A running-shoe maker's test laboratory needs a benchtop gravity drop tester that measures heel cushioning to ASTM F1976. Samples now go to an outside lab, and each answer takes two weeks. The laboratory's own workshop will build one tester for its own use.

One operator tests up to 200 drops a week, indoors. A shoe is held on a firm surface, and a guided mass falls onto the insole at the heel. Force, acceleration and displacement are recorded. The mass must be held securely, and not by hand, while shoes are changed. A drop with no shoe in place must damage nothing.

The tester bolts to an existing 150 kg steel bench. The bench has four M10 clearance holes in a 60 × 150 mm rectangle, reached from below. The existing recorder supplies 24 V DC and takes three voltage signals.

The workshop can saw, turn, mill, rout, drill, weld, fold and 3D print. Outside firms offer cutting, casting, moulding, grinding, plating and catalogue components.

| Need | Target or limit |
|---|---|
| Quantity | 1 a year |
| Falling mass | 8.5 kg ± 0.1 kg |
| Drop height | 50 mm, adjustable from 30 to 70 mm |
| Heel thickness under the foot | 10 to 50 mm |
| Striking face (standard) | flat, 45 mm diameter, 1 mm edge radius |
| Impact speed | at least 95% of free fall |
| Measuring range | 10 kN, 80 g, whole fall |
| Shoe | 260 to 300 mm long, up to 110 mm high |
| Empty drop from full height | striking face touches nothing |
| Fixed mass under the shoe, with bench | at least 170 kg |
| Bench bay, everything open | 1,100 wide × 750 deep × 1,300 mm high |
| Tester's mass | at most 55 kg |
| Supply | 24 V DC, at most 0.1 A |
| Cost with sensors | about €9,000 |

The designer's answer:

**1. What the drop asks for**

- A 50 mm fall gives √(2 × 9.81 × 0.05) = 0.99 m/s and 8.5 × 9.81 × 0.05 = 4.2 J. A heel that stops this in 9 mm sees a peak of about 1.1 kN.
- The worst case is an empty drop. The tup can rise 126 mm above the anvil, which gives 8.5 × 9.81 × 0.126 = 10.5 J with nothing soft below.
- Losing 5% of the speed means losing 10% of the energy. Friction may therefore take about 8 N of the 83 N weight.

**2. A moving shaft, so that the shoe stays accessible**

Two fixed posts with a crosshead would stand beside the shoe, need bushes on both posts, and bind if the posts were not parallel. I let one 25 mm hardened shaft slide in two ball bushes above the shoe instead. The shaft supplies 3.2 kg of the falling mass. The bushes are self-aligning, 155 mm apart, with low-drag seals. Two dowels locate each housing, and all the dowel holes are machined in one set-up, so a housing returns to line after service.

**3. A bridge, because the heel reaches behind the shaft**

The shaft runs 30 mm in front of the column, but the heel reaches 42 mm behind the shaft's axis. A column standing on the base would be hit by the heel. Moving the shaft farther out would lengthen every bearing bracket. A bridge with a 280 × 168 mm opening lets the heel pass underneath.

The bridge is welded from 200 × 60 × 4 mm aluminium box. Its feet and column seat are milled after welding. The angles have slots with 5 mm of travel to take up the weld's change in width.

The base is 600 × 610 × 12 mm aluminium and weighs 11.9 kg. In steel it would weigh 34.5 kg and put the tester over 55 kg. Of the large plates, only the anvil is steel. The four bench bolts enter M10 threads in the base, in the bench's 60 × 150 mm rectangle beneath the anvil, so the bench's mass backs the blow.

**4. Stopping an empty drop in 2.5 mm**

Thin heels must lie directly on the anvil, so the buffer may act only in the last 3 mm. A plain spring stopping 10.5 J in 2.5 mm would peak at 2 × 10.5 / 0.0025 = 8.4 kN, or 101 g. That is beyond a 100 g accelerometer.

Twenty disc springs preloaded to 3.7 kN do better. Between 3.7 and 6.3 kN they absorb 5.0 kN × 2.2 mm = 11 J. The peak is 75 g, and the tup stops 0.8 mm above the anvil. A dead stop at 0.5 mm backs this up.

The buffer stands 26 mm behind the shaft. The offset puts at most 6.3 × 26 / 155 = 1.06 kN on each bush, which is rated at 3.8 kN.

**5. Holding and releasing the mass**

A motor lift or an electromagnet would add a drive and controls, and a plain electromagnet drops its load when power fails. At 200 drops a week, a hand lift serves the cost aim. The operator lifts the shaft by its collar and sets the weight on a finger. Pulling the latch and swinging the finger away releases it. A track roller on the tip rolls out from under the weight.

The finger turns on a 12 mm side rod. The mass could slip from the top onto the finger at its lowest test setting, 30 mm over a 10 mm heel. That is a fall of 86 mm and 7.2 J. The rod bends and catches it, at an estimated 1.45 kN still to be tested.

- **Rod:** 1.45 kN × 85.6 mm = 124 N·m. Over about 164 mm³ at the grooved section this is 760 MPa. Quenched and tempered 42CrMo4 yields at 900 MPa. A stiffer rod would raise the catching force.
- **Finger bushes:** 124 N·m / 12 mm = 10.3 kN each, rated at 13.4 kN. This sets the finger's 20 mm height.
- **Track roller:** 1.45 kN, rated at 3.2 kN static.

While the shoe is changed, a separate 8 mm pin stands under the shaft's steel collar. It is rated at 800 N and carries 83 N.

**6. Measuring without touching**

The force sensor sits directly above a light aluminium tup, so little moving mass is left unmeasured. The accelerometer is on top of the weight. A 150 mm transducer covers the 125.5 mm travel.

The transducer's core has 1.05 mm of radial clearance and hangs 76 mm from the shaft, so the shaft must not turn. A roller behind it runs in a slot with 0.15 mm of play. That lets the core swing by about 0.2 mm each way. The end of the slot is also the upper stop.

A small board behind the column's front plate powers and filters the sensors from the recorder's 24 V, and returns three voltage signals. The displacement and acceleration leads run through a saddle on the top plate, and the force lead through a clip on the bridge's right leg. Slack loops serve the two sensors on the falling mass.

**7. Holding different shoes**

Two bought toggle clamps press on the shoe. One enters the shoe's opening. The other stands on a slotted block, which puts its pad 166 to 244 mm from the heel. Under each clamp lies an aluminium spacer 45 mm high. Without it, the fixed clamp's bar would pass only about 80 mm above the anvil and the movable pad would rise to only 68 mm, too low for a 110 mm shoe. The open handle rests on the spacer's outer edge. Buying the clamps saves making eight riveted joints.

**Making one**

With one tester to build, no mould, die or casting pattern pays.

- **Laser-cut plate, then drilled, routed or milled:** base, anvil, upright, gussets, top plate. Trim discs are cut and tumbled.
- **Sawn stock:** bridge sections, angles, nut strips, transducer holder, clamp block, clamp spacers.
- **Milled blocks:** bearing housings, stop block, arm hub, cross arm, transducer clamp, side clamp, finger, spindle sleeves, cable saddle.
- **Turned bar:** weight and its screw, collars, adapter, tup, buffer rod, lock screw and lever, guide roller, core rod, small pins and pads. The side rod is also ground.
- **Cut and folded sheet:** conditioner cover. The pad tips are cut from rubber sheet, and the circuit board is etched FR4.
- **Bought:** bushes, disc springs, plungers, track roller, toggle clamps, sensors, connectors and fasteners. The shaft starts as hardened, ground stock.

**Assembly and service**

1. Weld the bridge, mill its feet and seat, and fix it to the base with the anvil.
2. Preload the buffer on the bench. Build the column around it and fix the column to the bridge.
3. Fit the bearing housings and the transducer holder.
4. Lower the shaft, with its hub, arm and collar, through the bushes. Add the guide roller.
5. Rest the shaft on the hold-up pin. Screw in the adapter, sensor and tup from below, then fit the weight.
6. Weigh and trim the mass, counting in the transducer's core and its rod. Check the buffer height with a 3 mm gauge under the tup.
7. Fit the transducer, release, electronics and leads, then the shoe, the clamp spacers and the clamps.

The buffer comes out through the back of the column. Its nut is adjusted with the buffer off the tester.

**Check against the brief**

The model doesn't yet have three things needed before release: the guard with its interlock, the shaft collar's lifting handle, and a split clamp as the finger's collar.

- **Quantity, one a year:** met; no piece needs a mould, die or casting pattern.
- **Falling mass:** to be tested. The pieces add up to about 8.6 kg with three trim discs but without the guard's lifting handle, and each disc removes 40 g. Taking out all three makes room for a handle of about 0.1 kg; a heavier one needs a shorter weight.
- **Drop height and heel thickness:** met by travel, but missed for soft thin heels, as described below. The highest case, 70 mm over a 50 mm heel, puts the tup at 120 mm of the available 126 mm. The loaded finger sinks by an estimated 0.8 mm, so the height is set from the transducer.
- **Striking face:** met, 45 mm with a 1 mm radius.
- **Impact speed:** to be tested with the seals fitted.
- **Measuring range:** met, with 10 kN, 100 g and 150 mm sensors for the required 10 kN, 80 g and 125.5 mm of travel.
- **Shoe:** met in height; the shortest shoe is to be tested. The raised tup leaves 125.5 mm above the anvil. On the spacers, the movable pad rises to 68 + 45 = 113 mm above the anvil, and the other clamp's bar passes about 80 + 45 = 125 mm above it at the shoe's side. That clamp's pad stands 115 mm from the heel, so its fit in the opening of a 260 mm shoe is to be tested. If it fouls, the clamp's holes in the base must move towards the heel. Both still reach low shoes: with 156 mm of spindle and pad below its bar, the movable pad gets down to 123 + 45 − 156 = 12 mm above the anvil, and the fixed one lower.
- **Empty drop:** 0.8 mm clear by calculation; to be tested.
- **Fixed mass:** met, at 150 + 44 − 8.6 = 185 kg with the bench, where 170 kg is the least.
- **Bench bay:** met, at about 910 × 640 × 1,140 mm with the clamps open and the mass raised, in a bay of 1,100 × 750 × 1,300 mm. Whether the guard also opens within the bay must still be checked.
- **Tester's mass:** estimated at 44 to 50 kg, which leaves 55 − 50 = 5 kg for the guard; to be weighed.
- **Supply:** met, at 30 mA in running and about 65 mA at switching on, below the 0.1 A allowed. Behind a plain 22 Ω resistor, the board's empty capacitors would draw 24 / 22 = 1.1 A for an instant. A transistor limiter ahead of them senses the current across 10 Ω instead, and holds it to 0.65 / 10 = 0.065 A.
- **Cost:** not costed. Hand lifting, bought clamps, catalogue shafting and laser-cut plate serve it, but the sensors, bought parts and outside work must be priced against the €9,000 before release.

**Weak spots**

- A 10 mm heel can compress only 7 mm before the buffer takes part of the blow. At 50 mm it must be stiffer than about 195 N/mm, and at 70 mm than about 262 N/mm. Any drop that reaches the 3 mm mark is discarded. To the buyer, before release: must softer heels of this thickness be tested? The buffer would then have to start lower, which raises its 75 g peak.
- The side rod's margin in a slip is small, and the friction grips of its clamp and of the finger's collar must be tested at 1.45 kN. The collar's one stainless M5 screw presses with about 4.5 kN; at a friction of 0.15 on both sides of the rod it holds only 2 × 0.15 × 4.5 = 1.35 kN. The collar must therefore become a split clamp with a stronger grip.
- There is no guard around the falling mass. Safety during shoe changes depends on the operator engaging the hold-up pin. Before release, a guard must close off the gaps under the tup, the hub and the weight, interlocked with the pin: it opens only with the pin under the collar, and the pin draws back only with it shut. It covers the lowered collar too, so the collar needs a lifting handle that reaches out through it.

design.py (build123d, millimetres) builds the pieces and their assembly, and ends with product, the parts list, where each made piece names the folder of its shop programs. Its other words: bodies: what moves as one, the first standing still; joins: how the copies of a body hold; joints: a tree, each at 0 in the pose drawn; stops: copies that meet at the end of a range; loops: pins that close a linkage; followers: pushed along until they touch; springs: their two ends; cables: drawn only; order: each copy with the way it comes from, and how far; show: about six seconds of the product at work; yearly: how many are made in a year; spec: the ratings, loads, sizes and flows of such a product; drives: what moves each axis; tools: tool points with their payload. Part 1 of 3:

FILE: design.py
"""Gravity drop tester for shoe cushioning: 8.5 kg fall 50 mm onto the heel. The drop shaft's axis is x = y = 0."""

import math
from collections import namedtuple

from build123d import *


# Standard threads and screws
PITCH = {3: 0.5, 4: 0.7, 5: 0.8, 6: 1, 8: 1.25, 10: 1.5, 12: 1.75}
TAP_DRILL = {3: 2.5, 4: 3.3, 5: 4.2, 6: 5, 8: 6.8, 10: 8.5, 12: 10.2}
CLEAR = {3: 3.4, 4: 4.5, 5: 5.5, 6: 6.6, 8: 9, 12: 13.5}
CAP_HEAD = {4: (7, 3), 5: (8.5, 4), 6: (10, 5), 8: (13, 6)}  # ISO 4762: head, key
BUTTON_HEAD = {3: (5.7, 1.65, 2), 4: (7.6, 2.2, 2.5), 5: (9.5, 2.75, 3)}  # ISO 7380: head, height, key
COUNTERBORE = {4: (8, 4.4), 5: (10, 5.5)}  # diameter, depth
COUNTERSINK = {4: 9.4, 5: 11.6, 8: 18.4}  # for ISO 10642
SINK_HEAD = 2.24  # ISO 10642: head over thread
WASHER = {4: (9, 4.3, 0.8), 6: (12, 6.4, 1.6), 8: (16, 8.4, 1.6)}  # ISO 7089: outside, bore, thickness
LARGE_WASHER = (24, 8.4, 2)  # ISO 7093 M8
DOWEL_D, DOWEL_L, DOWEL_SEAT = 6, 16, 5.98  # ISO 2338 m6, pressed in
DOWEL_SLOT, ANGLE_FLOAT = 6.1, 5  # an angle slides sideways on its dowel and screws, to meet the welded bridge's width
LOCATOR_D, LOCATOR_L, LOCATOR_PROUD = 4, 16, 5  # ISO 2338 m6: pairs of dowels line up both bearings and the transducer
LOCATOR_SEAT, LOCATOR_SEAT_DEPTH, LOCATOR_HOLE, LOCATOR_DEPTH = 3.98, 12, 4.03, 7  # pressed into one piece, sliding in the other
DRILL_POINT = 118
LEAD_IN, FINE_LEAD, EDGE, KNOB_EDGE = 0.5, 0.3, 1, 1.5  # chamfers
CORNER = 2  # of plates; their cut edges are deburred by hand
THREAD_LEAD = {4: 0.5, 8: 0.8, 12: 1.2}
RELIEF = {4: (2.9, 1.5), 12: (9.4, 4)}  # DIN 76 short run-outs: diameter, length
SLIT = 1.5

# Base and anvil
BASE_W, BASE_D, BASE_T = 600, 610, 12
FACE_Y = 30  # from the shaft's axis to the front of bridge and upright
FRAME_D = 200
BACK_Y = FACE_Y + FRAME_D
MID_Y = FACE_Y + FRAME_D / 2
ANVIL_W, ANVIL_L, ANVIL_T, ANVIL_Y = 115, 320, 20, -90
ANVIL_SCREWS = [(x, y) for x in (-45, 45) for y in (-145, 145)]
BENCH_HOLES = [(x, y) for x in (-30, 30) for y in (-150, 0)]
ANVIL_TOP = BASE_T + ANVIL_T

# Bridge: mitred box section, and the angles that hold it and the column
BRIDGE_W, BRIDGE_TOP, BOX_H = 400, 240, 60
BOX_WALL = 4
SEAT_W, SEAT_SKIM = 308, 0.5  # the column's seat and the feet are milled parallel after welding
LEG_H = BRIDGE_TOP + SEAT_SKIM - BASE_T
ANGLE_LEG, ANGLE_T, ANGLE_GAUGE = 50, 6, 25
ANGLE_ROW = (-75, -25, 25, 75)
STRIP_W, STRIP_T, STRIP_L = 20, 10, 180  # nut strips inside the box
STRIP_KEEPERS = (-50, 50)

# Column: upright and top plate; two gussets stand behind the upright
COLUMN_W, COLUMN_TOP = 200, 684
UPRIGHT_T, UPRIGHT_LIP = 14.5, 2.5  # plate of 15, its front milled flat for the bearings
UPRIGHT_H = COLUMN_TOP - BRIDGE_TOP
TONGUE_W, TONGUE_H = 50, 92
GUSSET_T = 10
TOP_W, TOP_T, TOP_PLAY = 300, 12, 0.3
GUSSET_H = UPRIGHT_H - TOP_T
GUSSET_X = COLUMN_W / 2 - GUSSET_T / 2
WINDOW_W, WINDOW_H, WINDOW_R, WINDOW_Z = 150, 170, 25, (135, 325)
REBATE_SCREW_Y, REBATE_SCREW_Z, REBATE_THREAD = 9.5, (70, 180, 290, 400), 12
TOP_SCREW_Y, TOP_THREAD = (40, 110, 180), 11
HAND_HOLE_W, HAND_HOLE_D, HAND_HOLE_Y = 150, 135, 110  # over the conditioner
HEAD_WAY_W, HEAD_WAY_D = 22, 24  # the roller screw's head passes here
SEAT_X = COLUMN_W / 2 + ANGLE_GAUGE
FOOT_X = BRIDGE_W / 2 + ANGLE_GAUGE

# Bearing blocks with self-aligning ball bushes 25 x 40 x 58
BLOCK_W, BLOCK_L, BLOCK_FLANGE, BLOCK_BODY = 84, 72, 6, 60
BLOCK_SHOULDER, BLOCK_CROWN, BLOCK_BLEND = 20, 25, 8
BLOCK_MID, BLOCK_PITCH = 400, 155
BLOCK_Z = (BLOCK_MID - BLOCK_PITCH / 2, BLOCK_MID + BLOCK_PITCH / 2)
BLOCK_SCREWS = [(x, z) for x in (-36, 36) for z in (-25, 25)]
BLOCK_LOCATORS = [(-20, -28), (20, 28)]
BUSH_D, BUSH_L, BUSH_SPAN, BUSH_ROOT = 40, 58, 44, 38
CLIP_T, CLIP_GROOVE, CLIP_SLOT, CLIP_Z = 1.75, 42.5, 1.85, 29.05  # DIN 472 40 x 1.75
SEAL_T, SEAL_BEAD = 4, 0.4
OIL_Z, OIL_D, OIL_THREAD = CLIP_Z + CLIP_SLOT / 2, 1.5, 5

# Falling mass
SHAFT_D, SHAFT_L, SHAFT_Z = 25, 835, 160
SHAFT_BORE = 25.04  # sliding fit on the ground h6 shaft, which is used as sold
SHAFT_THREAD, RECESS_D, RECESS_L = 30, 13, 5  # M12 in both ends
SHAFT_FLATS, SHAFT_FLAT_L = 22, 9  # a spanner holds the shaft at its foot while adapter and weight screw are tightened
WEIGHT_D, WEIGHT_H, WEIGHT_Z = 100, 72, 943
WEIGHT_SOCKET = SHAFT_Z + SHAFT_L - WEIGHT_Z
WEIGHT_TOP = WEIGHT_Z + WEIGHT_H
TRIM_D, TRIM_T, TRIM_N, TRIM_POCKET = 58, 2, 3, 60
CAP_D, CAP_H, CAP_FLATS, CAP_FLAT_H = 35, 17, 30, 10
CAP_SHANK, CAP_THREAD, CAP_TAP = 40, 26, 7
COLLAR_D, COLLAR_H, COLLAR_Z, COLLAR_SCREW_Z = 50, 25, 672, 15
HUB_D, HUB_FLAT, ARM_H, ARM_Z, ARM_W = 54, 26, 22, 620, 20
HUB_SCREW_X, HUB_SCREW_Z = 17, (5.5, 16.5)
HUB_SEAT_Y, HUB_THREAD = -10, 21.5
LAP_STEP, LAP_START, LAP_SCREW, LAP_END, ARM_END = -32, -33, -42, -52, -96
LAP_LOCATORS = [(-47, -5.5), (-37, 5.5)]
HUB_BLEND = 5.5
RING_T, RING_GROOVE, RING_SLOT = 1.2, 23.9, 1.3  # DIN 471 25 x 1.2
RING_Z = (ARM_Z + ARM_H, COLLAR_Z + COLLAR_H)  # the shaft hangs by one on the hub and by one on the collar
ROLLER_D, ROLLER_L, ROLLER_BORE, SHOULDER_L = 18, 15.8, 10.05, 16
ROLLER_Z = ARM_Z + ARM_H / 2
DROP_DOWN, DROP_UP = 29.5, 96  # the tup stands 0.5 to 126 above the anvil
SLOT_W = 18.15  # guide slot behind the shaft; it ends in the buffer's window
SLOT_TOP = ROLLER_Z + DROP_UP + ROLLER_D / 2
TUP_D, TUP_EDGE = 45, 1  # flat tup of ASTM F1976
TUP_H, TUP_THREAD = 28, 13
TOMMY_D, TOMMY_DEPTH, TOMMY_Z = 6.2, 10, 18  # for the pin that tightens the tup
CELL_D, CELL_H, CELL_FLATS, CELL_STUD, CELL_LEAD = 38, 28, 36, 10, 15
ADAPTER_D, ADAPTER_L, ADAPTER_FLATS, ADAPTER_FLAT_Z = 20, 42, 17, (22, 36)
SPIGOT_D, SPIGOT_L, ADAPTER_STUD = 12.96, 4, 23
CELL_Z = SHAFT_Z - ADAPTER_L - CELL_H
TUP_Z = CELL_Z - TUP_H
ACCEL_D, ACCEL_H, ACCEL_STUD = 14, 9, 5

# Buffer behind the shaft: preloaded disc springs that act only in the last 3 above the anvil, so that heels from 10 thick lie straight on it
# They start at 3.7 kN, and stop a fall from the top with no shoe (10.5 J) with 6.3 kN (75 g) and the tup 0.8 clear of the anvil
BUFFER_Y, BUFFER_STROKE = 26, 2.5
BUFFER_Z = ARM_Z - DROP_DOWN + BUFFER_STROKE  # the rod's nut sets its head to meet the hub while the tup stands on a gauge of 3
DISC_D, DISC_BORE, DISC_T, DISC_LAND = 25, 12.2, 1.5, 0.4  # DIN 2093 A 25
DISC_NEST, DISC_PACKS, STACK_FREE, STACK_L = 2, 10, 35.5, 33  # nested pairs face each other in turn; free and fitted length
BUFFER_HEAD_H, BUFFER_ROD_D, BUFFER_GUIDE, BUFFER_GUIDE_L = 7, 11.96, 12, 17  # the rod's shoulder on the guide's floor is the dead stop
BUFFER_ROD_L, BUFFER_STUD, BUFFER_THREAD = STACK_L + BUFFER_GUIDE_L - BUFFER_STROKE, 20, 16
STOP_W, STOP_H, STOP_R, STOP_FRONT, STOP_PLAY = 26, 36, 5.5, 13.5, 0.2  # its block stands on the sill of a window in the upright
STOP_FLANGE_W, STOP_FLANGE_T, STOP_SCREWS, STOP_THREAD, STOP_POCKET = 56, 8, (-20, 20), 9.5, (21, 14)  # the pocket takes the rod's nut
STACK_Z = BUFFER_Z - BUFFER_HEAD_H - STACK_L
STOP_Z = STACK_Z - STOP_H / 2
STOP_SILL, STOP_LINTEL = STACK_Z - STOP_H, BUFFER_Z + 5  # the whole buffer passes through the window from behind

# Index plungers: thread, pitch, pin, travel, thread's length, hexagon across flats and high, knob across and high
Plunger = namedtuple("Plunger", "d pitch pin travel thread flats hexagon knob knob_h")
HOLD_UP = Plunger(16, 1.5, 8, 8, 26, 19, 8, 31, 29)  # in the tongue: carries the raised mass by its steel collar while the shoe is changed
HOLD_UP_NOSE, HOLD_UP_FALL = 27, 0.5  # its pin comes out so far under the collar at the top stop
HOLD_UP_Z = COLLAR_Z + DROP_UP - HOLD_UP_FALL - HOLD_UP.pin / 2
HOLD_UP_NUT_FLATS, HOLD_UP_NUT_H = 24, 8  # ISO 4035 M16 x 1.5
LATCH = Plunger(10, 1, 5, 5, 17, 13, 6, 21, 20)  # in the finger's tail: locks it cocked or open until the knob is pulled

# Displacement transducer
LVDT_X, LVDT_D, LVDT_L, LVDT_Z, LVDT_SEAM, LVDT_LEAD = -76, 19, 320, 762, 275, 6
LVDT_BORE, CORE_D, CORE_L = 8.5, 6.4, 80
CORE_ROD_D, CORE_ROD_L, CORE_ROD_Z, CORE_STUD = 5, 370, 480, 8
CORE_ROD_HOLE = 5.03
HOLDER_W, HOLDER_T, HOLDER_L, HOLDER_X, HOLDER_Z = 60, 12, 240, -83, 638
HOLDER_SCREWS = [(LVDT_X + x, z) for x in (-8, 8) for z in (650, 666)]
HOLDER_LOCATORS = [(-59, 644), (-84, 678)]
GRIP_BLOCK_W, GRIP_BLOCK_H, GRIP_BLOCK_Z, GRIP_BLOCK_FRONT, GRIP_BLOCK_BEVEL = 44, 24, 856, 17.5, 8
GRIP_BLOCK_SCREWS, GRIP_BLOCK_THREAD = (-16, 16), 11
GRIP_BLOCK_LOCATORS = [(-10, -7.5), (10, 7.5)]
HOLDER_FACE = FACE_Y - HOLDER_T

# Side clamp, side rod and release
# The rod, of 42CrMo4 quenched and tempered as sold (yield 900 MPa), is the spring that catches the mass if it slips from the top onto the finger:
# 1 kN and 520 MPa at the 50 drop on a heel of 30, and 1.45 kN and 750 MPa at the lowest setting, a drop of 30 on a heel of 10
SLIP_LOAD = 1450
ROD_X, ROD_Y, ROD_HOLE, ROD_D, ROD_L = 128, 10, 12, 11.96, 360
LOCK_X, LOCK_Z = 148, 683
SIDE_R, SIDE_LUG_H, SIDE_LUG_X, SIDE_CORNER, SIDE_BLEND, SIDE_T = 25, 44, -32, 6, 6, 34
SIDE_TONGUE_L, SIDE_TONGUE_T, SIDE_TONGUE_END = 32, 10, 2
SIDE_SCREWS = [(x, SIDE_TONGUE_L - 10) for x in (-24, -7)]
SIDE_FRONT = FACE_Y - SIDE_T
ROD_Z = LOCK_Z - SIDE_LUG_H / 2
ROD_DOWN, ROD_UP, KEY_Z = 60, 20, 697
GROOVE_W, GROOVE_DEPTH = 5.2, 2.5
LOCK_D, LOCK_T = 36, 14
LOCK_NECK_D, LOCK_NECK_L, LOCK_SHANK, LOCK_THREAD, LOCK_TAP = 16, 4, 24, 18, 27
LEVER_D, LEVER_REACH, LEVER_END, LEVER_ANGLE = 10, 90, 2, 8
LEVER_SEAT, LEVER_SPIGOT, LEVER_STUD, LEVER_HOLE, LEVER_DEPTH = 16.5, 8.96, 14, 9, 15.5
LEVER_SEAT_Z = LOCK_NECK_L + LOCK_T / 2
FINGER_T, FINGER_W, FINGER_BOSS, FINGER_BLEND = 20, 14, 20, 5.5
FINGER_REACH, FINGER_TIP, FINGER_TAPER, FINGER_SWING = 79.5, 12, 20, 94  # about 20 N on the latch's knob let the weight go
FINGER_BUSH_D, FINGER_BUSH_L, FINGER_BUSH_FLANGE, FINGER_BUSH_WALL = 14, 9, 20, 1  # two PTFE-lined bushes of 13.4 kN run on the rod; a slip gives each 10.3
WHEEL_D, WHEEL_W, WHEEL_RACE, WHEEL_CHEEK_D, WHEEL_CHEEK = 16, 11, 8, 11, 0.6  # a track roller KR 16 on the tip rolls under the weight
WHEEL_STUD_D, WHEEL_STUD_L, WHEEL_SHANK = 6, 16, 8  # its plain shank stands in a reamed seat, with the thread behind it
WHEEL_PROUD, WHEEL_THREAD = 2, 18
FINGER_LIFT = 10  # as it is set, the finger holds the weight so far up
FINGER_Z = WEIGHT_Z + FINGER_LIFT - WHEEL_PROUD - FINGER_T
WHEEL_Z = FINGER_T + WHEEL_PROUD - WHEEL_D / 2
SET_D, SET_H, SET_DOWN, SET_UP = 28, 10, 20, 65
SET_Z = FINGER_Z - FINGER_BUSH_WALL - SET_H
DOG_H, DOG_ENDS = 6, (-1, FINGER_SWING + 1)  # the latch drops in a degree before each end of the swing
DOG_FACES = (*((end, FINGER_W / 2) for end in DOG_ENDS), (FINGER_SWING / 2, FINGER_BOSS / 2 + 1.5))  # angle, distance from the rod
LATCH_GAP, LATCH_HOLE = 0.5, 5.1
LATCH_Z = SET_Z + SET_H / 2 - FINGER_Z
SKIRT_Y, SKIRT_H = SET_D / 2 + LATCH_GAP, FINGER_W / 2 - LATCH_Z  # the tail reaches down beside the collar, and carries the latch
FINGER_TAIL = SKIRT_Y + LATCH.thread
PIN_D, PIN_HOLE, PIN_L, PIN_PARK = 6, 6.2, 67, (142, 80)  # the tommy pin hangs in the top plate
PIN_KNOB_D, PIN_KNOB_H, PIN_SPIGOT, PIN_SEAT = 14, 12, 4.46, 4.5

# Toggle clamps; in a clamp +x points to the shoe and z = 0 is under its feet
CLAMP_X, LEFT_Y, RIGHT_Y = 146, -188, -73
CLAMP_BOLTS = [(x, y) for x in (-25, 25) for y in (-35, 35)]
FOOT_L, FOOT_W, FOOT_HOLE, CLAMP_T, CLAMP_BEND, CLAMP_PLAY = 74, 96, 8.7, 4, 3, 0.2
BAR_PIVOT, HANDLE_PIVOT = Vector(-46, 57), Vector(22, 30)
BAR_CRANK, LINK_L, HANDLE_CRANK = 52, 52, 102
BAR_T, BAR_H, BAR_L = 10, 32, 203
EYE_R, LINK_R, RIVET_D, RIVET_HOLE, RIVET_HEAD, CLAMP_STOP_D = 14, 13, 10, 10.1, 14, 6
FORK_END, FORK_SHUT, TANG_END, TANG_W = 118, 138, 235, 22
CREASE_X, CREASE_R, CREASE_DEPTH = 18, 2, 0.8  # pressed across both cheeks of the handle
GRIP_START, GRIP_END, GRIP_W, GRIP_T = 148, 254, 30, 16
LOCKED = 111  # the handle's angle, 2 degrees past dead centre
INNER_Y = BAR_T / 2 + CLAMP_PLAY
OUTER_Y = INNER_Y + CLAMP_T + CLAMP_PLAY
RISER_W, RISER_L, RISER_T, RISER_SLOT = 75, 250, 12, (62, 110)
RISER_BACK, RISER_STEP = 34, 30  # the block slides 48, and a second set of holes takes it further: the pad stands 166 to 244 from the heel
SPACER_T, SPACER_OUT = 45, 85  # under each clamp, for shoes up to 110 high; the open handle rests on its outer edge
SLEEVE_D, SLEEVE_TOP, SLEEVE_FOOT, SLEEVE_NECK, SPINDLE_L = 25, 16, 28, 37, 160
BAR_END, SLEEVE_MOUTH, SLEEVE_ROOF = 16, 30, 21  # the sleeve has a socket for the bar's square end; along and across the bar, from the spindle
SLEEVE_PLAY, SLEEVE_RELIEF, SLEEVE_SCREWS = 0.2, 7, (-5, 5)  # two set screws press the bar against the socket's far wall
PAD_D, PAD_H, TIP_D, TIP_T = 36, 24, 34, 3
PAD_THREAD = 15
LEFT_REACH, PAD_SQUEEZE, LEFT_TURNS = 118.5, 1.5, 9

# Shoe: outlines (z, heel end, toe end, half width at the heel, at the ball) from its back; no tread or stitching
SHOE_HEEL, SOLE_T, TOE_CAP = 42, 30, (255, 285, 48)
ANKLE_AT, ANKLE_LOW, ANKLE_R = 90, 68, 70  # the collar's dip
THROAT_W, THROAT_END, THROAT_DEPTH = 20, 215, 2  # the tongue lies between the rows of eyelets
EYELET_D, EYELET_X, EYELETS = 4.5, 14, ((158, 83), (174, 79), (190, 75), (206, 71))  # from the heel, height
LACE_D = 4
SHOE_OUTSIDE = [(0, 6, 268, 40, 49), (15, 1, 286, 42, 54), (30, 0, 293, 41, 54), (45, 1, 292, 40, 53),
                (58, 2, 270, 39, 50), (68, 3, 218, 38, 45), (79, 4, 176, 37, 39), (89, 4, 154, 36, 34)]
SHOE_INSIDE = [(30, 7, 284, 35, 48), (45, 7, 272, 34, 47), (58, 8, 226, 33, 42), (68, 8, 186, 33, 38),
               (79, 8, 160, 32, 34), (90, 8, 147, 31, 29)]

# Leads, and their conditioner behind the upright
LEAD_D = 3
SADDLE_X, SADDLE_Y, SADDLE_L, SADDLE_W, SADDLE_H = -136, 56, 26, 44, 9
SADDLE_GROOVES, SADDLE_GRIP, SADDLE_SCREWS = (-5, 5), 2.5, (-15, 15)  # the grooves squeeze the leads by a sixth
P_CLIP_W, P_CLIP_T, P_CLIP_REACH, P_CLIP_END, P_CLIP_HOLE = 10, 1.2, 9.5, 14.5, 4.4
P_CLIP_LEGS = 2 * P_CLIP_T + 0.2
P_CLIP_AT = (-80, 160)  # its screw on the right leg; the left leg is the same piece
FERRITE_D, FERRITE_L, FERRITE_AT = 16, 26, (-196, 70, 366)
TIE_Z, TIE_W, TIE_T = (174, 890), 2.5, 1
BOARD_W, BOARD_H, BOARD_T, BOARD_HOLE = 100, 60, 1.6, 3.2
BOARD_POSTS = [(x, y) for x in (-45, 45) for y in (-25, 25)]
POST_LOW, POST_HIGH, POST_STUD, POST_UNDERCUT, POST_FLATS, POST_THREAD = 10, 30, 6, 0.75, 5.5, 7
COVER_W, COVER_H, COVER_T, COVER_BEND, COVER_SKIRT = 124, 84, 2, 2, 41
SOCKET_X, SOCKET_HOLE = (-36, -12, 12, 36), 12.2  # GX12 panel sockets
SOCKET_FRONT, SOCKET_BACK, SOCKET_CUPS, PLUG_L = 9.5, 6.5, 3.5, 34
PLUG_CABLE, PLUG_GRIP, SHRINK_L = 5, 10, 20  # heat-shrink builds a lead up to the size of the plug's clamp
LOOP_R, LOOP_Z = 8, 13.5  # slack in the wires under the cover
HEADER_X, HEADER_Y = (-30, -10, 10, 30), -21  # keyed headers on the board
BOARD_Y = FACE_Y + UPRIGHT_T + POST_LOW
COVER_Y = BOARD_Y + BOARD_T + POST_HIGH

LOW = (Align.CENTER, Align.CENTER, Align.MIN)
HIGH = (Align.CENTER, Align.CENTER, Align.MAX)
FRONT, BACK, RIGHT, LEFT, DOWN = Rot(90, 0, 0), Rot(-90, 0, 0), Rot(0, 90, 0), Rot(0, -90, 0), Rot(180, 0, 0)


def polar(length, angle):
    return Vector(length, 0).rotate(Axis.Z, angle)


def heading(v):
    return math.degrees(math.atan2(v.Y, v.X)) % 360


def toggle(handle):
    """The clamp's four-bar linkage: the angles of bar and link for an angle of the handle."""
    knee = HANDLE_PIVOT + polar(HANDLE_CRANK, handle)
    span = knee - BAR_PIVOT
    bar = heading(span) - math.degrees(math.acos((BAR_CRANK**2 + span.length**2 - LINK_L**2) / (2 * BAR_CRANK * span.length)))
    return bar, heading(knee - BAR_PIVOT - polar(BAR_CRANK, bar))


def opened():
    """The handle's angle when its fork lies on the outer edge of the clamp's spacer."""
    edge = Vector(-SPACER_OUT, 0) - HANDLE_PIVOT
    return heading(edge) - math.degrees(math.asin(EYE_R / edge.length))


BAR_SHUT = toggle(LOCKED)[0]
LEFT_OPEN = RIGHT_OPEN = opened()
SLEEVE_AT = BAR_PIVOT + polar(BAR_L, BAR_SHUT)
RIGHT_REACH = BASE_T + SPACER_T + SLEEVE_AT.Y - ANVIL_TOP - SOLE_T + PAD_SQUEEZE
CLAMP_STOP = ((HANDLE_PIVOT - BAR_PIVOT).dot(polar(1, LOCKED - 90)) + EYE_R + CLAMP_STOP_D / 2) / math.sin(math.radians(LOCKED - BAR_SHUT))


def drill_point(d):
    return d / 2 / math.tan(math.radians(DRILL_POINT / 2))


def pilot_depth(d, depth):
    """A blind tapped hole is drilled three pitches deeper than its thread."""
    return depth + 3 * PITCH[d]


class Bored(BasePartObject):
    """A hole from the face down, plain or with a counterbore (diameter, depth), a countersink or a lead-in at both ends."""

    def __init__(self, d, depth, counterbore=None, countersink=None, lead_in=0):
        r = d / 2
        if counterbore:
            mouth = [(counterbore[0] / 2, 0), (counterbore[0] / 2, -counterbore[1]), (r, -counterbore[1])]
        elif countersink or lead_in:
            rim = countersink / 2 if countersink else r + lead_in
            mouth = [(rim, 0), (r, r - rim)]
        else:
            mouth = [(r, 0)]
        end = [(r, lead_in - depth), (r + lead_in, -depth)] if lead_in else [(r, -depth)]
        section = Face(Wire.make_polygon([(x, 0, z) for x, z in [(0, 0), *mouth, *end, (0, -depth)]]))
        super().__init__(Solid.revolve(section, 360, Axis.Z), mode=Mode.SUBTRACT)


class BlindTapped(BasePartObject):
    """A blind tapped hole from the face down: the thread, the pilot below it and the drill's point."""

    def __init__(self, d, depth):
        pilot, floor = TAP_DRILL[d] / 2, pilot_depth(d, depth)
        outline = [(0, 0), (d / 2, 0), (d / 2, -depth), (pilot, -depth), (pilot, -floor), (0, -floor - drill_point(2 * pilot))]
        section = Face(Wire.make_polygon([(x, 0, z) for x, z in outline]))
        super().__init__(Solid.revolve(section, 360, Axis.Z), mode=Mode.SUBTRACT)


class Blind(BasePartObject):
    """A blind hole from the face down, which ends in the drill's point."""

    def __init__(self, d, depth):
        outline = [(0, 0), (d / 2, 0), (d / 2, -depth), (0, -depth - drill_point(d))]
        section = Face(Wire.make_polygon([(x, 0, z) for x, z in outline]))
        super().__init__(Solid.revolve(section, 360, Axis.Z), mode=Mode.SUBTRACT)


# ---------------------------------------------------------------- frame

BASE_M6 = [(side * FOOT_X, MID_Y + y) for side in (-1, 1) for y in ANGLE_ROW]
BASE_DOWELS = [(side * FOOT_X, MID_Y) for side in (-1, 1)]
RISER_BOLTS = [(x, y + RISER_BACK) for x in sorted({x for x, _ in CLAMP_BOLTS}) for y in (-RISER_SLOT[1], RISER_SLOT[0])]
BASE_M8 = ([(x, ANVIL_Y + y) for x, y in ANVIL_SCREWS] + [(CLAMP_X + x, RIGHT_Y + y) for x, y in CLAMP_BOLTS]
           + [(x - CLAMP_X, LEFT_Y + y + step) for x, y in RISER_BOLTS for step in (0, RISER_STEP)])


def make_base_plate():
    with BuildPart() as plate:
        with BuildSketch():
            with Locations((0, BACK_Y - BASE_D / 2)):
                RectangleRounded(BASE_W, BASE_D, CORNER)
        extrude(amount=BASE_T)
        for d, holes in ((6, BASE_M6), (8, BASE_M8), (10, BENCH_HOLES), (DOWEL_SEAT, BASE_DOWELS)):
            with Locations([(x, y, BASE_T) for x, y in holes]):
                Bored(d, BASE_T)
    return plate.part


def make_anvil():
    with BuildPart() as anvil:
        with BuildSketch():
            RectangleRounded(ANVIL_W, ANVIL_L, CORNER)
        extrude(amount=ANVIL_T)
        with Locations([(x, y, ANVIL_T) for x, y in ANVIL_SCREWS]):
            Bored(CLEAR[8], ANVIL_T, countersink=COUNTERSINK[8])
    return anvil.part


def make_bridge_beam():
    """The column's seat is z = 0."""
    with BuildPart() as beam:
        with BuildSketch(Plane.XZ.shift_origin((0, 0, SEAT_SKIM))):
            Trapezoid(BRIDGE_W, BOX_H, 45, rotation=180, align=(Align.CENTER, Align.MIN))
        extrude(amount=FRAME_D / 2, both=True)
        with Locations((0, 0, SEAT_SKIM - BOX_H / 2)):
            Box(BRIDGE_W, FRAME_D - 2 * BOX_WALL, BOX_H - 2 * BOX_WALL, mode=Mode.SUBTRACT)
        Box(SEAT_W, FRAME_D, SEAT_SKIM, align=LOW, mode=Mode.SUBTRACT)
        for x in (-SEAT_X, SEAT_X):
            with Locations([(x, y) for y in ANGLE_ROW]):
                Bored(CLEAR[6], BOX_WALL)
            with Locations([(x, y) for y in STRIP_KEEPERS]):
                Bored(CLEAR[4], BOX_WALL, countersink=COUNTERSINK[4])
            with Locations((x, 0)):
                Bored(DOWEL_SEAT, BOX_WALL)
    return beam.part


def make_bridge_leg():
    """The outer face is x = 0."""
    with BuildPart() as leg:
        with BuildSketch(Plane.XZ):
            Polygon((0, 0), (0, LEG_H), (-BOX_H, LEG_H - BOX_H), (-BOX_H, 0), align=None)
        extrude(amount=FRAME_D / 2, both=True)
        with Locations((-BOX_H / 2, 0)):
            Box(BOX_H - 2 * BOX_WALL, FRAME_D - 2 * BOX_WALL, LEG_H, align=LOW, mode=Mode.SUBTRACT)
        with Locations([Pos(0, y, ANGLE_GAUGE) * RIGHT for y in ANGLE_ROW]):
            Bored(CLEAR[6], BOX_WALL)
        with Locations([Pos(0, y, ANGLE_GAUGE) * RIGHT for y in STRIP_KEEPERS]):
            Bored(CLEAR[4], BOX_WALL, countersink=COUNTERSINK[4])
        with Locations(Pos(0, *P_CLIP_AT) * RIGHT):
            Bored(4, BOX_WALL)
    return leg.part


def make_nut_strip():
    with BuildPart() as strip:
        Box(STRIP_W, STRIP_L, STRIP_T, align=HIGH)
        for d, row in ((6, ANGLE_ROW), (4, STRIP_KEEPERS), (CLEAR[6], [0])):
            with Locations([(0, y) for y in row]):
                Bored(d, STRIP_T)
    return strip.part


def make_angle():
    """The heel lies on the y axis."""
    with BuildPart() as angle:
        with BuildSketch(Plane.XZ):
            Rectangle(ANGLE_LEG, ANGLE_T, align=Align.MIN)
            Rectangle(ANGLE_T, ANGLE_LEG, align=Align.MIN)
        extrude(amount=FRAME_D / 2, both=True)
        with Locations([Pos(ANGLE_T, y, ANGLE_GAUGE) * RIGHT for y in ANGLE_ROW]):
            Bored(CLEAR[6], ANGLE_T)
        with BuildSketch():
            for width, row in ((CLEAR[6], ANGLE_ROW), (DOWEL_SLOT, [0])):
                with Locations([(ANGLE_GAUGE, y) for y in row]):
                    SlotCenterToCenter(ANGLE_FLOAT, width)
        extrude(amount=ANGLE_T, mode=Mode.SUBTRACT)
    return angle.part


UPRIGHT_M5 = [(x, z + dz - BRIDGE_TOP) for z in BLOCK_Z for x, dz in BLOCK_SCREWS] + [(x, z - BRIDGE_TOP) for x, z in HOLDER_SCREWS]
UPRIGHT_M3 = [(x, BLOCK_MID + z - BRIDGE_TOP) for x, z in BOARD_POSTS]
UPRIGHT_LOCATORS = [(x, z + dz - BRIDGE_TOP) for z in BLOCK_Z for x, dz in BLOCK_LOCATORS] + [(x, z - BRIDGE_TOP) for x, z in HOLDER_LOCATORS]


def make_upright():
    """The front face is y = 0."""
    with BuildPart() as upright:
        with BuildSketch(Plane.XZ) as outline:
            Rectangle(COLUMN_W, UPRIGHT_H, align=(Align.CENTER, Align.MIN))
            Rectangle(TONGUE_W, UPRIGHT_H + TONGUE_H, align=(Align.CENTER, Align.MIN))
            fillet(outline.vertices().group_by(Axis.Y)[-1], CORNER)
            with Locations((0, (STACK_Z + SLOT_TOP) / 2 - BRIDGE_TOP)):
                SlotOverall(SLOT_TOP - STACK_Z, SLOT_W, rotation=90, mode=Mode.SUBTRACT)
            with Locations((0, (STOP_SILL + STOP_LINTEL) / 2 - BRIDGE_TOP)):
                RectangleRounded(STOP_W + STOP_PLAY, STOP_LINTEL - STOP_SILL, STOP_R, mode=Mode.SUBTRACT)
        extrude(amount=-UPRIGHT_T)
        with Locations([(side * GUSSET_X, UPRIGHT_LIP) for side in (-1, 1)]):  # rebates for the gussets
            Box(GUSSET_T, UPRIGHT_T, UPRIGHT_H, align=(Align.CENTER, Align.MIN, Align.MIN), mode=Mode.SUBTRACT)
        with Locations([Pos(x, 0, z) * FRONT for x, z in UPRIGHT_M5]):
            Bored(5, UPRIGHT_T)
        with Locations([Pos(x, 0, z) * FRONT for x, z in UPRIGHT_LOCATORS]):
            Blind(LOCATOR_SEAT, LOCATOR_SEAT_DEPTH)
        with Locations([Pos(x, UPRIGHT_T, STOP_Z - BRIDGE_TOP) * BACK for x in STOP_SCREWS]):
            BlindTapped(5, STOP_THREAD)
        with Locations([Pos(x, UPRIGHT_T, z) * BACK for x, z in UPRIGHT_M3]):
            BlindTapped(3, POST_THREAD)
        with Locations([Pos(side * (COLUMN_W / 2 - GUSSET_T), REBATE_SCREW_Y, z) * out for side, out in ((-1, LEFT), (1, RIGHT)) for z in REBATE_SCREW_Z]):
            BlindTapped(5, REBATE_THREAD)
        with Locations(Pos(0, UPRIGHT_T, HOLD_UP_Z - BRIDGE_TOP) * BACK):
            Bored(HOLD_UP.d, UPRIGHT_T)
    return upright.part


def make_right_gusset():
    """The outer face is x = 0, the upright's front y = 0."""
    with BuildPart() as gusset:
        with BuildSketch(Plane.YZ):
            with Locations((UPRIGHT_LIP, 0)):
                Rectangle(FRAME_D - UPRIGHT_LIP, GUSSET_H, align=Align.MIN)
            with Locations([((FRAME_D + UPRIGHT_LIP) / 2, z) for z in WINDOW_Z]):
                RectangleRounded(WINDOW_W, WINDOW_H, WINDOW_R, mode=Mode.SUBTRACT)
        extrude(amount=-GUSSET_T)
        with Locations([Pos(0, REBATE_SCREW_Y, z) * RIGHT for z in REBATE_SCREW_Z]):
            Bored(CLEAR[5], GUSSET_T, countersink=COUNTERSINK[5])
        with Locations([Pos(0, FRAME_D / 2 + y, ANGLE_GAUGE) * RIGHT for y in ANGLE_ROW]):
            Bored(6, GUSSET_T)
        with Locations([(-GUSSET_T / 2, y, GUSSET_H) for y in TOP_SCREW_Y]):
            BlindTapped(5, TOP_THREAD)
    return gusset.part


def make_left_gusset():
    with BuildPart() as gusset:
        mirror(make_right_gusset(), about=Plane.YZ)
    return gusset.part


TOP_SCREWS = [(side * GUSSET_X, y) for side in (-1, 1) for y in TOP_SCREW_Y]
TOP_M5 = [(LOCK_X + x, y) for x, y in SIDE_SCREWS]
TOP_M4 = [(SADDLE_X, SADDLE_Y - FACE_Y + y) for y in SADDLE_SCREWS]
TOP_PARK = (PIN_PARK[0], PIN_PARK[1] - FACE_Y)


def make_top_plate():
    """The top face is z = 0, the front edge y = 0; the notch takes the upright."""
    with BuildPart() as plate:
        with BuildSketch():
            RectangleRounded(TOP_W, FRAME_D, CORNER, align=(Align.CENTER, Align.MIN))
            for width, depth in ((COLUMN_W, UPRIGHT_LIP), (COLUMN_W - 2 * GUSSET_T, UPRIGHT_T)):
                Rectangle(width + 2 * TOP_PLAY, depth + TOP_PLAY, align=(Align.CENTER, Align.MIN), mode=Mode.SUBTRACT)
            RectangleRounded(HEAD_WAY_W, 2 * HEAD_WAY_D, 5, mode=Mode.SUBTRACT)
            with Locations((0, HAND_HOLE_Y)):
                RectangleRounded(HAND_HOLE_W, HAND_HOLE_D, WINDOW_R, mode=Mode.SUBTRACT)
        extrude(amount=-TOP_T)
        with Locations(TOP_SCREWS):
            Bored(CLEAR[5], TOP_T, counterbore=COUNTERBORE[5])
        for d, holes in ((5, TOP_M5), (4, TOP_M4), (PIN_HOLE, [TOP_PARK])):
            with Locations(holes):
                Bored(d, TOP_T)
    return plate.part


STOP_NOSE = FACE_Y + UPRIGHT_T - STOP_FRONT
STOP_AXIS = BUFFER_Y - FACE_Y - UPRIGHT_T


def make_stop_block():
    """The flange lies on the upright's back, y = 0; the nose reaches through it, seats the springs and guides their rod."""
    with BuildPart() as block:
        with BuildSketch(Plane.XZ) as nose:
            Rectangle(STOP_W, STOP_H)
            fillet(nose.vertices().group_by(Axis.Y)[0], STOP_R)
        extrude(amount=STOP_NOSE)
        with BuildSketch(Plane.XZ):
            RectangleRounded(STOP_FLANGE_W, STOP_H, CORNER)
        extrude(amount=-STOP_FLANGE_T)
        with Locations([Pos(x, STOP_FLANGE_T) * BACK for x in STOP_SCREWS]):
            Bored(CLEAR[5], STOP_FLANGE_T)
        with Locations((0, STOP_AXIS, STOP_H / 2)):
            Bored(BUFFER_GUIDE, BUFFER_GUIDE_L, countersink=BUFFER_GUIDE + 2 * FINE_LEAD)
        with Locations(Pos(0, STOP_AXIS, -STOP_H / 2) * DOWN):
            Bored(CLEAR[8], STOP_H, counterbore=STOP_POCKET)
    return block.part


def make_buffer_spring():
    """The greased stack as fitted, with an outer edge at each end; its discs are one solid."""
    pack, outer, inner = STACK_L / DISC_PACKS, DISC_D / 2, DISC_BORE / 2
    cone = pack - DISC_NEST * DISC_T
    with BuildPart() as stack:
        with BuildSketch(Plane.XZ):
            with Locations([(0, pack * k) for k in range(1, DISC_PACKS, 2)]):
                Polygon((outer, -pack), (outer, -cone), (inner + DISC_LAND, 0), (outer, cone), (outer, pack), (outer - DISC_LAND, pack),
                        (inner, pack - cone), (inner, cone - pack), (outer - DISC_LAND, -pack), align=None)
        revolve(axis=Axis.Z)
    return stack.part


def make_buffer_rod():
    """The head's underside is z = 0."""
    with BuildPart() as rod:
        Cylinder(DISC_D / 2, BUFFER_HEAD_H, align=LOW)
        chamfer(rod.edges().sort_by(Axis.Z)[-1], LEAD_IN)
        Cylinder(BUFFER_ROD_D / 2, BUFFER_ROD_L, align=HIGH)
        chamfer(rod.edges().sort_by(Axis.Z)[0], LEAD_IN)
        Cylinder(8 / 2, BUFFER_ROD_L + BUFFER_STUD, align=HIGH)
        chamfer(rod.edges().sort_by(Axis.Z)[0], THREAD_LEAD[8])
    return rod.part


# ---------------------------------------------------------------- bearing blocks

def make_bearing_housing():
    with BuildPart() as housing:
        with BuildSketch() as section:
            with Locations((0, FACE_Y)):
                Rectangle(BLOCK_W, BLOCK_FLANGE, align=(Align.CENTER, Align.MAX))
                Rectangle(BLOCK_BODY, FACE_Y + BLOCK_SHOULDER, align=(Align.CENTER, Align.MAX))
            Circle(BLOCK_CROWN)
            fillet(section.vertices().filter_by(lambda v: abs(v.Y + BLOCK_SHOULDER) < 1e-6 and abs(v.X) < BLOCK_CROWN), BLOCK_BLEND)
        extrude(amount=BLOCK_L / 2, both=True)
        with Locations((0, 0, BLOCK_L / 2)):
            Bored(BUSH_D, BLOCK_L, lead_in=LEAD_IN)
        with Locations([(0, 0, side * (CLIP_Z + CLIP_SLOT / 2)) for side in (-1, 1)]):
            Cylinder(CLIP_GROOVE / 2, CLIP_SLOT, mode=Mode.SUBTRACT)
        with Locations([Pos(x, FACE_Y - BLOCK_FLANGE, z) * FRONT for x, z in BLOCK_SCREWS]):
            Bored(CLEAR[5], BLOCK_FLANGE)
        with Locations([Pos(x, FACE_Y, z) * BACK for x, z in BLOCK_LOCATORS]):
            Blind(LOCATOR_HOLE, LOCATOR_DEPTH)
        with Locations(Pos(BLOCK_BODY / 2, 0, OIL_Z) * RIGHT):  # oil runs through the upper circlip's gap onto bush and shaft
            BlindTapped(3, OIL_THREAD)
            Bored(OIL_D, BLOCK_BODY / 2)
    return housing.part


def make_ball_bush():
    with BuildPart() as bush:
        Cylinder(BUSH_D / 2, BUSH_L, align=LOW)
        chamfer(bush.edges().filter_by(GeomType.CIRCLE), 0.8)
        with Locations([(0, 0, (BUSH_L + side * (BUSH_SPAN - CLIP_SLOT)) / 2) for side in (-1, 1)]):
            Cylinder(BUSH_D, CLIP_SLOT, mode=Mode.SUBTRACT)
            Cylinder(BUSH_ROOT / 2, CLIP_SLOT)
        with Locations(Pos(0, 0, BUSH_L), DOWN):
            Bored(34, 1.2)
        Hole(SHAFT_BORE / 2)
    return bush.part


def make_circlip():
    outer, back, lug, gap, eye = CLIP_GROOVE / 2, 3.9, 5.8, 7, 2.5
    with BuildPart() as ring:
        with BuildSketch():
            Circle(outer)
            with Locations((0, -0.2 * back)):
                Circle(outer - 0.8 * back, mode=Mode.SUBTRACT)
            with Locations((0, -outer)):
                Rectangle(gap + 4 * eye, lug + 1, align=(Align.CENTER, Align.MIN))
            Circle(outer, mode=Mode.INTERSECT)
            Rectangle(gap, 2 * outer, align=(Align.CENTER, Align.MAX), mode=Mode.SUBTRACT)
            with Locations([(side * (gap / 2 + eye), lug - outer - 2) for side in (-1, 1)]):
                Circle(eye / 2, mode=Mode.SUBTRACT)
        extrude(amount=CLIP_T)
    return ring.part


def make_wiper_seal():
    r, lip = BUSH_D / 2, SHAFT_BORE / 2
    with BuildPart() as seal:
        with BuildSketch(Plane.XZ):
            Polygon((r, 0), (r, 1), (r + SEAL_BEAD, 1.5), (r + SEAL_BEAD, SEAL_T - 1.5), (r, SEAL_T - 1), (r, SEAL_T), (r - 1.5, SEAL_T), (r - 1.5, 1.2), (lip + 2.5, 1.2), (lip + 0.8, SEAL_T), (lip, SEAL_T), (lip, SEAL_T - 0.5), (lip + 2, 0), align=None)
        revolve(axis=Axis.Z)
    return seal.part


# ---------------------------------------------------------------- falling mass

def make_drop_shaft():
    with BuildPart() as shaft:
        Cylinder(SHAFT_D / 2, SHAFT_L, align=LOW)
        chamfer(shaft.edges().filter_by(GeomType.CIRCLE), EDGE)
        with Locations(Pos(0, 0, SHAFT_L), DOWN):
            BlindTapped(12, SHAFT_THREAD)
            Bored(RECESS_D, RECESS_L)
        with Locations([(0, 0, z - SHAFT_Z + RING_T / 2) for z in RING_Z]):
            Cylinder(SHAFT_D, RING_SLOT, mode=Mode.SUBTRACT)
            Cylinder(RING_GROOVE / 2, RING_SLOT)
        with BuildSketch(Plane.YZ):  # the flats run out at 45 degrees, so that they pass the seals
            flat, run_out = SHAFT_FLATS / 2, SHAFT_D - SHAFT_FLATS
            Polygon((flat, 0), (flat + run_out, 0), (flat + run_out, SHAFT_FLAT_L + run_out), (flat, SHAFT_FLAT_L), align=None)
            mirror(about=Plane.YZ)
        extrude(amount=SHAFT_D, both=True, mode=Mode.SUBTRACT)
    return shaft.part


def make_shaft_circlip():
    inner, back, lug, gap, eye = RING_GROOVE / 2, 3, 4.4, 4.2, 2
    with BuildPart() as ring:
        with BuildSketch():
            with Locations((0, 0.2 * back)):
                Circle(inner + 0.8 * back)
            Rectangle(gap + 4 * eye, inner + lug, align=(Align.CENTER, Align.MAX))
            Circle(inner + lug, mode=Mode.INTERSECT)
            Circle(inner, mode=Mode.SUBTRACT)
            Rectangle(gap, 2 * inner, align=(Align.CENTER, Align.MAX), mode=Mode.SUBTRACT)
            with Locations([(side * (gap / 2 + eye), -inner - 0.4 * lug) for side in (-1, 1)]):
                Circle(eye / 2, mode=Mode.SUBTRACT)
        extrude(amount=RING_T)
    return ring.part


def make_weight():
    with BuildPart() as weight:
        Cylinder(WEIGHT_D / 2, WEIGHT_H, align=LOW)
        chamfer(weight.edges().filter_by(GeomType.CIRCLE), EDGE)
        with Locations((0, 0, WEIGHT_H)):
            Bored(CLEAR[12], WEIGHT_H, counterbore=(TRIM_POCKET, TRIM_N * TRIM_T))
        with Locations(DOWN):
            Bored(SHAFT_BORE, WEIGHT_SOCKET, countersink=SHAFT_BORE + 2 * EDGE)
    return weight.part


def make_trim_disc():
    with BuildPart() as disc:
        with BuildSketch():
            Circle(TRIM_D / 2)
            Circle(CLEAR[12] / 2, mode=Mode.SUBTRACT)
        extrude(amount=TRIM_T)
    return disc.part


def make_weight_screw():
    with BuildPart() as screw:
        Cylinder(CAP_D / 2, CAP_H, align=LOW)
        chamfer(screw.edges().sort_by(Axis.Z)[-1], EDGE)
        Cylinder(12 / 2, CAP_SHANK, align=HIGH)
        chamfer(screw.edges().sort_by(Axis.Z)[0], THREAD_LEAD[12])
        with Locations([(0, side * (CAP_FLATS + CAP_D) / 2, CAP_H) for side in (-1, 1)]):
            Box(CAP_D, CAP_D, CAP_FLAT_H, align=HIGH, mode=Mode.SUBTRACT)
        with Locations((0, 0, CAP_H)):
            BlindTapped(5, CAP_TAP)
    return screw.part


def make_shaft_collar():
    """The hold for the hand that lifts the shaft, and for the hold-up plunger."""
    with BuildPart() as collar:
        Cylinder(COLLAR_D / 2, COLLAR_H, align=LOW)
        chamfer(collar.edges().filter_by(GeomType.CIRCLE), EDGE)
        with Locations((0, 0, COLLAR_H)):
            Bored(SHAFT_BORE, COLLAR_H, lead_in=LEAD_IN)
        with Locations(Pos(COLLAR_D / 2, 0, COLLAR_SCREW_Z) * RIGHT):
            Bored(8, COLLAR_D)
    return collar.part


def hub_outline():
    with BuildSketch() as outline:
        Circle(HUB_D / 2)
        with Locations((0, HUB_FLAT)):
            Rectangle(HUB_D, HUB_D, align=(Align.CENTER, Align.MIN), mode=Mode.SUBTRACT)
        Rectangle(-LAP_END, ARM_W, align=(Align.MAX, Align.CENTER))
        fillet(outline.vertices().filter_by(lambda v: abs(abs(v.Y) - ARM_W / 2) < 1e-6 and v.X > LAP_END + 1), HUB_BLEND)
    return outline.sketch


def make_arm_hub():
    with BuildPart() as hub:
        extrude(hub_outline(), amount=ARM_H)
        with Locations((LAP_STEP, 0, ARM_H / 2)):
            Box(HUB_D, HUB_D, ARM_H, align=(Align.MAX, Align.CENTER, Align.MIN), mode=Mode.SUBTRACT)
        with Locations((0, 0, ARM_H)):
            Bored(SHAFT_BORE, ARM_H, lead_in=LEAD_IN)
        with Locations((LAP_SCREW, 0, ARM_H / 2)):
            Bored(5, ARM_H / 2)
        with Locations([(x, y, ARM_H / 2) for x, y in LAP_LOCATORS]):
            Bored(LOCATOR_SEAT, ARM_H / 2)
        with Locations(Pos(0, HUB_FLAT, ARM_H / 2) * BACK):
            Bored(8, HUB_FLAT)
        with Locations([Pos(HUB_SCREW_X, -HUB_D / 2, z) * FRONT for z in HUB_SCREW_Z]):
            Bored(CLEAR[4], HUB_D / 2, counterbore=(COUNTERBORE[4][0], HUB_D / 2 + HUB_SEAT_Y))
        with Locations([Pos(HUB_SCREW_X, HUB_SEAT_Y, z) * FRONT for z in HUB_SCREW_Z]):
            BlindTapped(4, HUB_THREAD)
        Box(HUB_D, SLIT, ARM_H, align=(Align.MIN, Align.CENTER, Align.MIN), mode=Mode.SUBTRACT)
    return hub.part


def make_cross_arm():
    with BuildPart() as arm:
        with Locations((LAP_START, 0)):
            Box(LAP_START - ARM_END, ARM_W, ARM_H, align=(Align.MAX, Align.CENTER, Align.MIN))
        with Locations((LAP_END, 0)):
            Box(HUB_D, ARM_W, ARM_H / 2, align=(Align.MIN, Align.CENTER, Align.MIN), mode=Mode.SUBTRACT)
        with Locations((LAP_SCREW, 0, ARM_H)):
            Bored(CLEAR[5], ARM_H / 2)
        with Locations([Pos(x, y, ARM_H / 2) * DOWN for x, y in LAP_LOCATORS]):
            Blind(LOCATOR_HOLE, LOCATOR_DEPTH)
        with Locations((LVDT_X, 0, ARM_H)):
            Bored(CORE_ROD_HOLE, ARM_H)
        with Locations(Pos(LVDT_X, -ARM_W / 2, ARM_H / 2) * FRONT):
            Bored(4, ARM_W / 2)
    return arm.part


def make_guide_roller():
    with BuildPart() as roller:
        Cylinder(ROLLER_D / 2, ROLLER_L, align=LOW)
        chamfer(roller.edges().filter_by(GeomType.CIRCLE), LEAD_IN)
        Hole(ROLLER_BORE / 2)
    return roller.part

def make_adapter():
    relief_d, relief_l = RELIEF[12]
    with BuildPart() as adapter:
        Cylinder(ADAPTER_D / 2, ADAPTER_L, align=LOW)
        chamfer(adapter.edges().sort_by(Axis.Z)[0], LEAD_IN)
        with Locations((0, 0, ADAPTER_L)):
            Cylinder(SPIGOT_D / 2, SPIGOT_L, align=LOW)
            Cylinder(relief_d / 2, ADAPTER_STUD, align=LOW)
        with Locations((0, 0, ADAPTER_L + ADAPTER_STUD)):
            Cylinder(12 / 2, ADAPTER_STUD - SPIGOT_L - relief_l, align=HIGH)
        chamfer(adapter.edges().group_by(Axis.Z)[-1], THREAD_LEAD[12])
        with Locations([(side * (ADAPTER_FLATS + ADAPTER_D) / 2, 0, ADAPTER_FLAT_Z[0]) for side in (-1, 1)]):
            Box(ADAPTER_D, ADAPTER_D, ADAPTER_FLAT_Z[1] - ADAPTER_FLAT_Z[0], align=LOW, mode=Mode.SUBTRACT)
        with Locations(DOWN):
            BlindTapped(10, TUP_THREAD)
    return adapter.part


def make_tup():
    with BuildPart() as tup:
        Cylinder(TUP_D / 2, TUP_H, align=LOW)
        fillet(tup.edges().sort_by(Axis.Z)[0], TUP_EDGE)
        chamfer(tup.edges().sort_by(Axis.Z)[-1], EDGE)
        with Locations((0, 0, TUP_H)):
            BlindTapped(10, TUP_THREAD)
        with Locations(Pos(0, TUP_D / 2, TOMMY_Z) * BACK):
            Bored(TOMMY_D, TOMMY_DEPTH)
    return tup.part


def make_force_sensor():
    with BuildPart() as sensor:
        with BuildSketch():
            Circle(CELL_D / 2)
            Rectangle(CELL_FLATS, CELL_D + 1, mode=Mode.INTERSECT)
        extrude(amount=CELL_H)
        with Locations((0, 0, CELL_H / 2)):
            Cylinder(10 / 2, CELL_H + 2 * CELL_STUD)
        chamfer(sensor.edges().group_by(Axis.Z)[0] + sensor.edges().group_by(Axis.Z)[-1], 0.8)
        with Locations((0, -CELL_LEAD, CELL_H)):
            Cylinder(3, 10, align=LOW)
    return sensor.part


def make_accelerometer():
    with BuildPart() as sensor:
        with BuildSketch():
            RegularPolygon(ACCEL_D / 2, 6, rotation=30)
        extrude(amount=ACCEL_H - 2)
        Cylinder(ACCEL_D / 2 - 1.5, ACCEL_H, align=LOW)
        Cylinder(5 / 2, ACCEL_STUD, align=HIGH)
        with Locations(Pos(0, 0, ACCEL_H / 2 - 0.5) * RIGHT):
            Cylinder(2.2, ACCEL_D, align=LOW)
    return sensor.part


# ---------------------------------------------------------------- displacement transducer

def make_transducer_holder():
    """Built round the transducer's axis; the lower end is z = 0."""
    with BuildPart() as holder:
        with Locations((HOLDER_X - LVDT_X, HOLDER_FACE)):
            Box(HOLDER_W, HOLDER_T, HOLDER_L, align=(Align.CENTER, Align.MIN, Align.MIN))
        with Locations([Pos(x - LVDT_X, FACE_Y, z - HOLDER_Z) * BACK for x, z in HOLDER_SCREWS]):
            Bored(CLEAR[5], HOLDER_T)
        with Locations([Pos(x, FACE_Y, GRIP_BLOCK_Z - HOLDER_Z) * BACK for x in GRIP_BLOCK_SCREWS]):
            Bored(CLEAR[5], HOLDER_T, counterbore=COUNTERBORE[5])
        with Locations([Pos(x - LVDT_X, FACE_Y, z - HOLDER_Z) * BACK for x, z in HOLDER_LOCATORS]):
            Blind(LOCATOR_HOLE, LOCATOR_DEPTH)
        with Locations([Pos(x, FACE_Y, GRIP_BLOCK_Z + z - HOLDER_Z) * BACK for x, z in GRIP_BLOCK_LOCATORS]):
            Bored(LOCATOR_SEAT, HOLDER_T)
    return holder.part


def make_transducer_clamp():
    with BuildPart() as clamp:
        with BuildSketch() as outline:
            with Locations((0, HOLDER_FACE)):
                Rectangle(GRIP_BLOCK_W, HOLDER_FACE + GRIP_BLOCK_FRONT, align=(Align.CENTER, Align.MAX))
            chamfer(outline.vertices().group_by(Axis.Y)[0], GRIP_BLOCK_BEVEL)
        extrude(amount=GRIP_BLOCK_H / 2, both=True)
        with Locations((0, 0, GRIP_BLOCK_H / 2)):
            Bored(LVDT_D, GRIP_BLOCK_H, lead_in=LEAD_IN)
        with Locations(Pos(0, -GRIP_BLOCK_FRONT) * FRONT):
            Bored(6, GRIP_BLOCK_FRONT)
        with Locations([Pos(x, HOLDER_FACE) * BACK for x in GRIP_BLOCK_SCREWS]):
            BlindTapped(5, GRIP_BLOCK_THREAD)
        with Locations([Pos(x, HOLDER_FACE, z) * BACK for x, z in GRIP_BLOCK_LOCATORS]):
            Blind(LOCATOR_HOLE, LOCATOR_DEPTH)
    return clamp.part


def make_transducer_body():
    with BuildPart() as body:
        Cylinder(LVDT_D / 2 - 0.02, LVDT_L, align=LOW)
        chamfer(body.edges().filter_by(GeomType.CIRCLE), LEAD_IN)
        with Locations((0, 0, LVDT_SEAM)):
            Cylinder(LVDT_D, 1.5, mode=Mode.SUBTRACT)
            Cylinder(LVDT_D / 2 - 0.6, 1.5)
        with Locations(DOWN):
            Bored(LVDT_BORE, LVDT_SEAM + 15, countersink=LVDT_BORE + 2)
        with Locations((LVDT_LEAD, 0, LVDT_L)):
            Cylinder(2.5, 6, align=LOW)
    return body.part


def make_transducer_core():
    with BuildPart() as core:
        Cylinder(CORE_D / 2, CORE_L, align=LOW)
        chamfer(core.edges().sort_by(Axis.Z)[-1], LEAD_IN)
        with Locations(DOWN):
            Bored(4, CORE_STUD + 3)
    return core.part


def make_core_rod():
    relief_d, relief_l = RELIEF[4]
    with BuildPart() as rod:
        Cylinder(CORE_ROD_D / 2, CORE_ROD_L, align=LOW)
        chamfer(rod.edges().sort_by(Axis.Z)[0], LEAD_IN)
        with Locations((0, 0, CORE_ROD_L + CORE_STUD)):
            Cylinder(relief_d / 2, CORE_STUD, align=HIGH)
            Cylinder(4 / 2, CORE_STUD - relief_l, align=HIGH)
        chamfer(rod.edges().group_by(Axis.Z)[-1], THREAD_LEAD[4])
    return rod.part


# ---------------------------------------------------------------- side clamp and release

SIDE_ROD_AT = (ROD_X - LOCK_X, ROD_Y - FACE_Y)
SIDE_TONGUE_Z = COLUMN_TOP - LOCK_Z
ROD_GROOVES = [(-1, KEY_Z - ROD_Z - ROD_UP, KEY_Z - ROD_Z + ROD_DOWN), (1, SET_Z + SET_H / 2 - ROD_Z - SET_DOWN, SET_Z + SET_H / 2 - ROD_Z + SET_UP)]  # side, from, to
GROOVE_PLAY = (GROOVE_W - 5) / 2


def make_side_clamp():
    """Built round the lock screw; the back face is y = 0, and the tongue behind it lies on the top plate."""
    with BuildPart() as clamp:
        with BuildSketch(Plane.XZ) as outline:
            Circle(SIDE_R)
            Rectangle(-SIDE_LUG_X, SIDE_LUG_H, align=(Align.MAX, Align.CENTER))
            fillet(outline.vertices().group_by(Axis.X)[1], SIDE_BLEND)
            fillet(outline.vertices().group_by(Axis.X)[0], SIDE_CORNER)
        extrude(amount=SIDE_T)
        with Locations((SIDE_LUG_X, 0, SIDE_TONGUE_Z)):
            Box(SIDE_TONGUE_END - SIDE_LUG_X, SIDE_TONGUE_L, SIDE_TONGUE_T, align=Align.MIN)
        with Locations([(x, y, SIDE_TONGUE_Z + SIDE_TONGUE_T) for x, y in SIDE_SCREWS]):
            Bored(CLEAR[5], SIDE_TONGUE_T)
        with Locations((*SIDE_ROD_AT, SIDE_LUG_H / 2)):
            Bored(ROD_HOLE, SIDE_LUG_H, countersink=ROD_HOLE + 2 * FINE_LEAD)
        with Locations(Pos(0, -SIDE_T) * FRONT):
            BlindTapped(8, LOCK_TAP)
            Bored(CLEAR[8], SIDE_T + SIDE_ROD_AT[1])
        with Locations(Pos(SIDE_ROD_AT[0], -SIDE_T, KEY_Z - LOCK_Z) * FRONT):
            Bored(5, SIDE_T + SIDE_ROD_AT[1])
        with Locations(SIDE_ROD_AT):
            Box(2 * SIDE_R, SLIT, 3 * SIDE_R, align=(Align.MIN, Align.CENTER, Align.CENTER), mode=Mode.SUBTRACT)
    return clamp.part


def make_lock_screw():
    """The lever's seat faces +x."""
    with BuildPart() as screw:
        with Locations((0, 0, LOCK_NECK_L)):
            Cylinder(LOCK_D / 2, LOCK_T, align=LOW)
        chamfer(screw.edges().sort_by(Axis.Z)[-1], KNOB_EDGE)
        Cylinder(LOCK_NECK_D / 2, LOCK_NECK_L, align=LOW)
        Cylinder(8 / 2, LOCK_SHANK, align=HIGH)
        chamfer(screw.edges().sort_by(Axis.Z)[0], THREAD_LEAD[8])
        with Locations(Pos(LEVER_SEAT, 0, LEVER_SEAT_Z) * RIGHT):
            Box(LOCK_D, LOCK_D, LOCK_D, align=LOW, mode=Mode.SUBTRACT)
            Bored(LEVER_HOLE, LEVER_DEPTH, countersink=LEVER_HOLE + 2 * FINE_LEAD)
    return screw.part


def make_lock_lever():
    with BuildPart() as lever:
        Cylinder(LEVER_D / 2, LEVER_REACH - LEVER_SEAT, align=LOW)
        fillet(lever.edges().sort_by(Axis.Z)[-1], LEVER_END)
        Cylinder(LEVER_SPIGOT / 2, LEVER_STUD, align=HIGH)
        chamfer(lever.edges().group_by(Axis.Z)[0], LEAD_IN)
    return lever.part
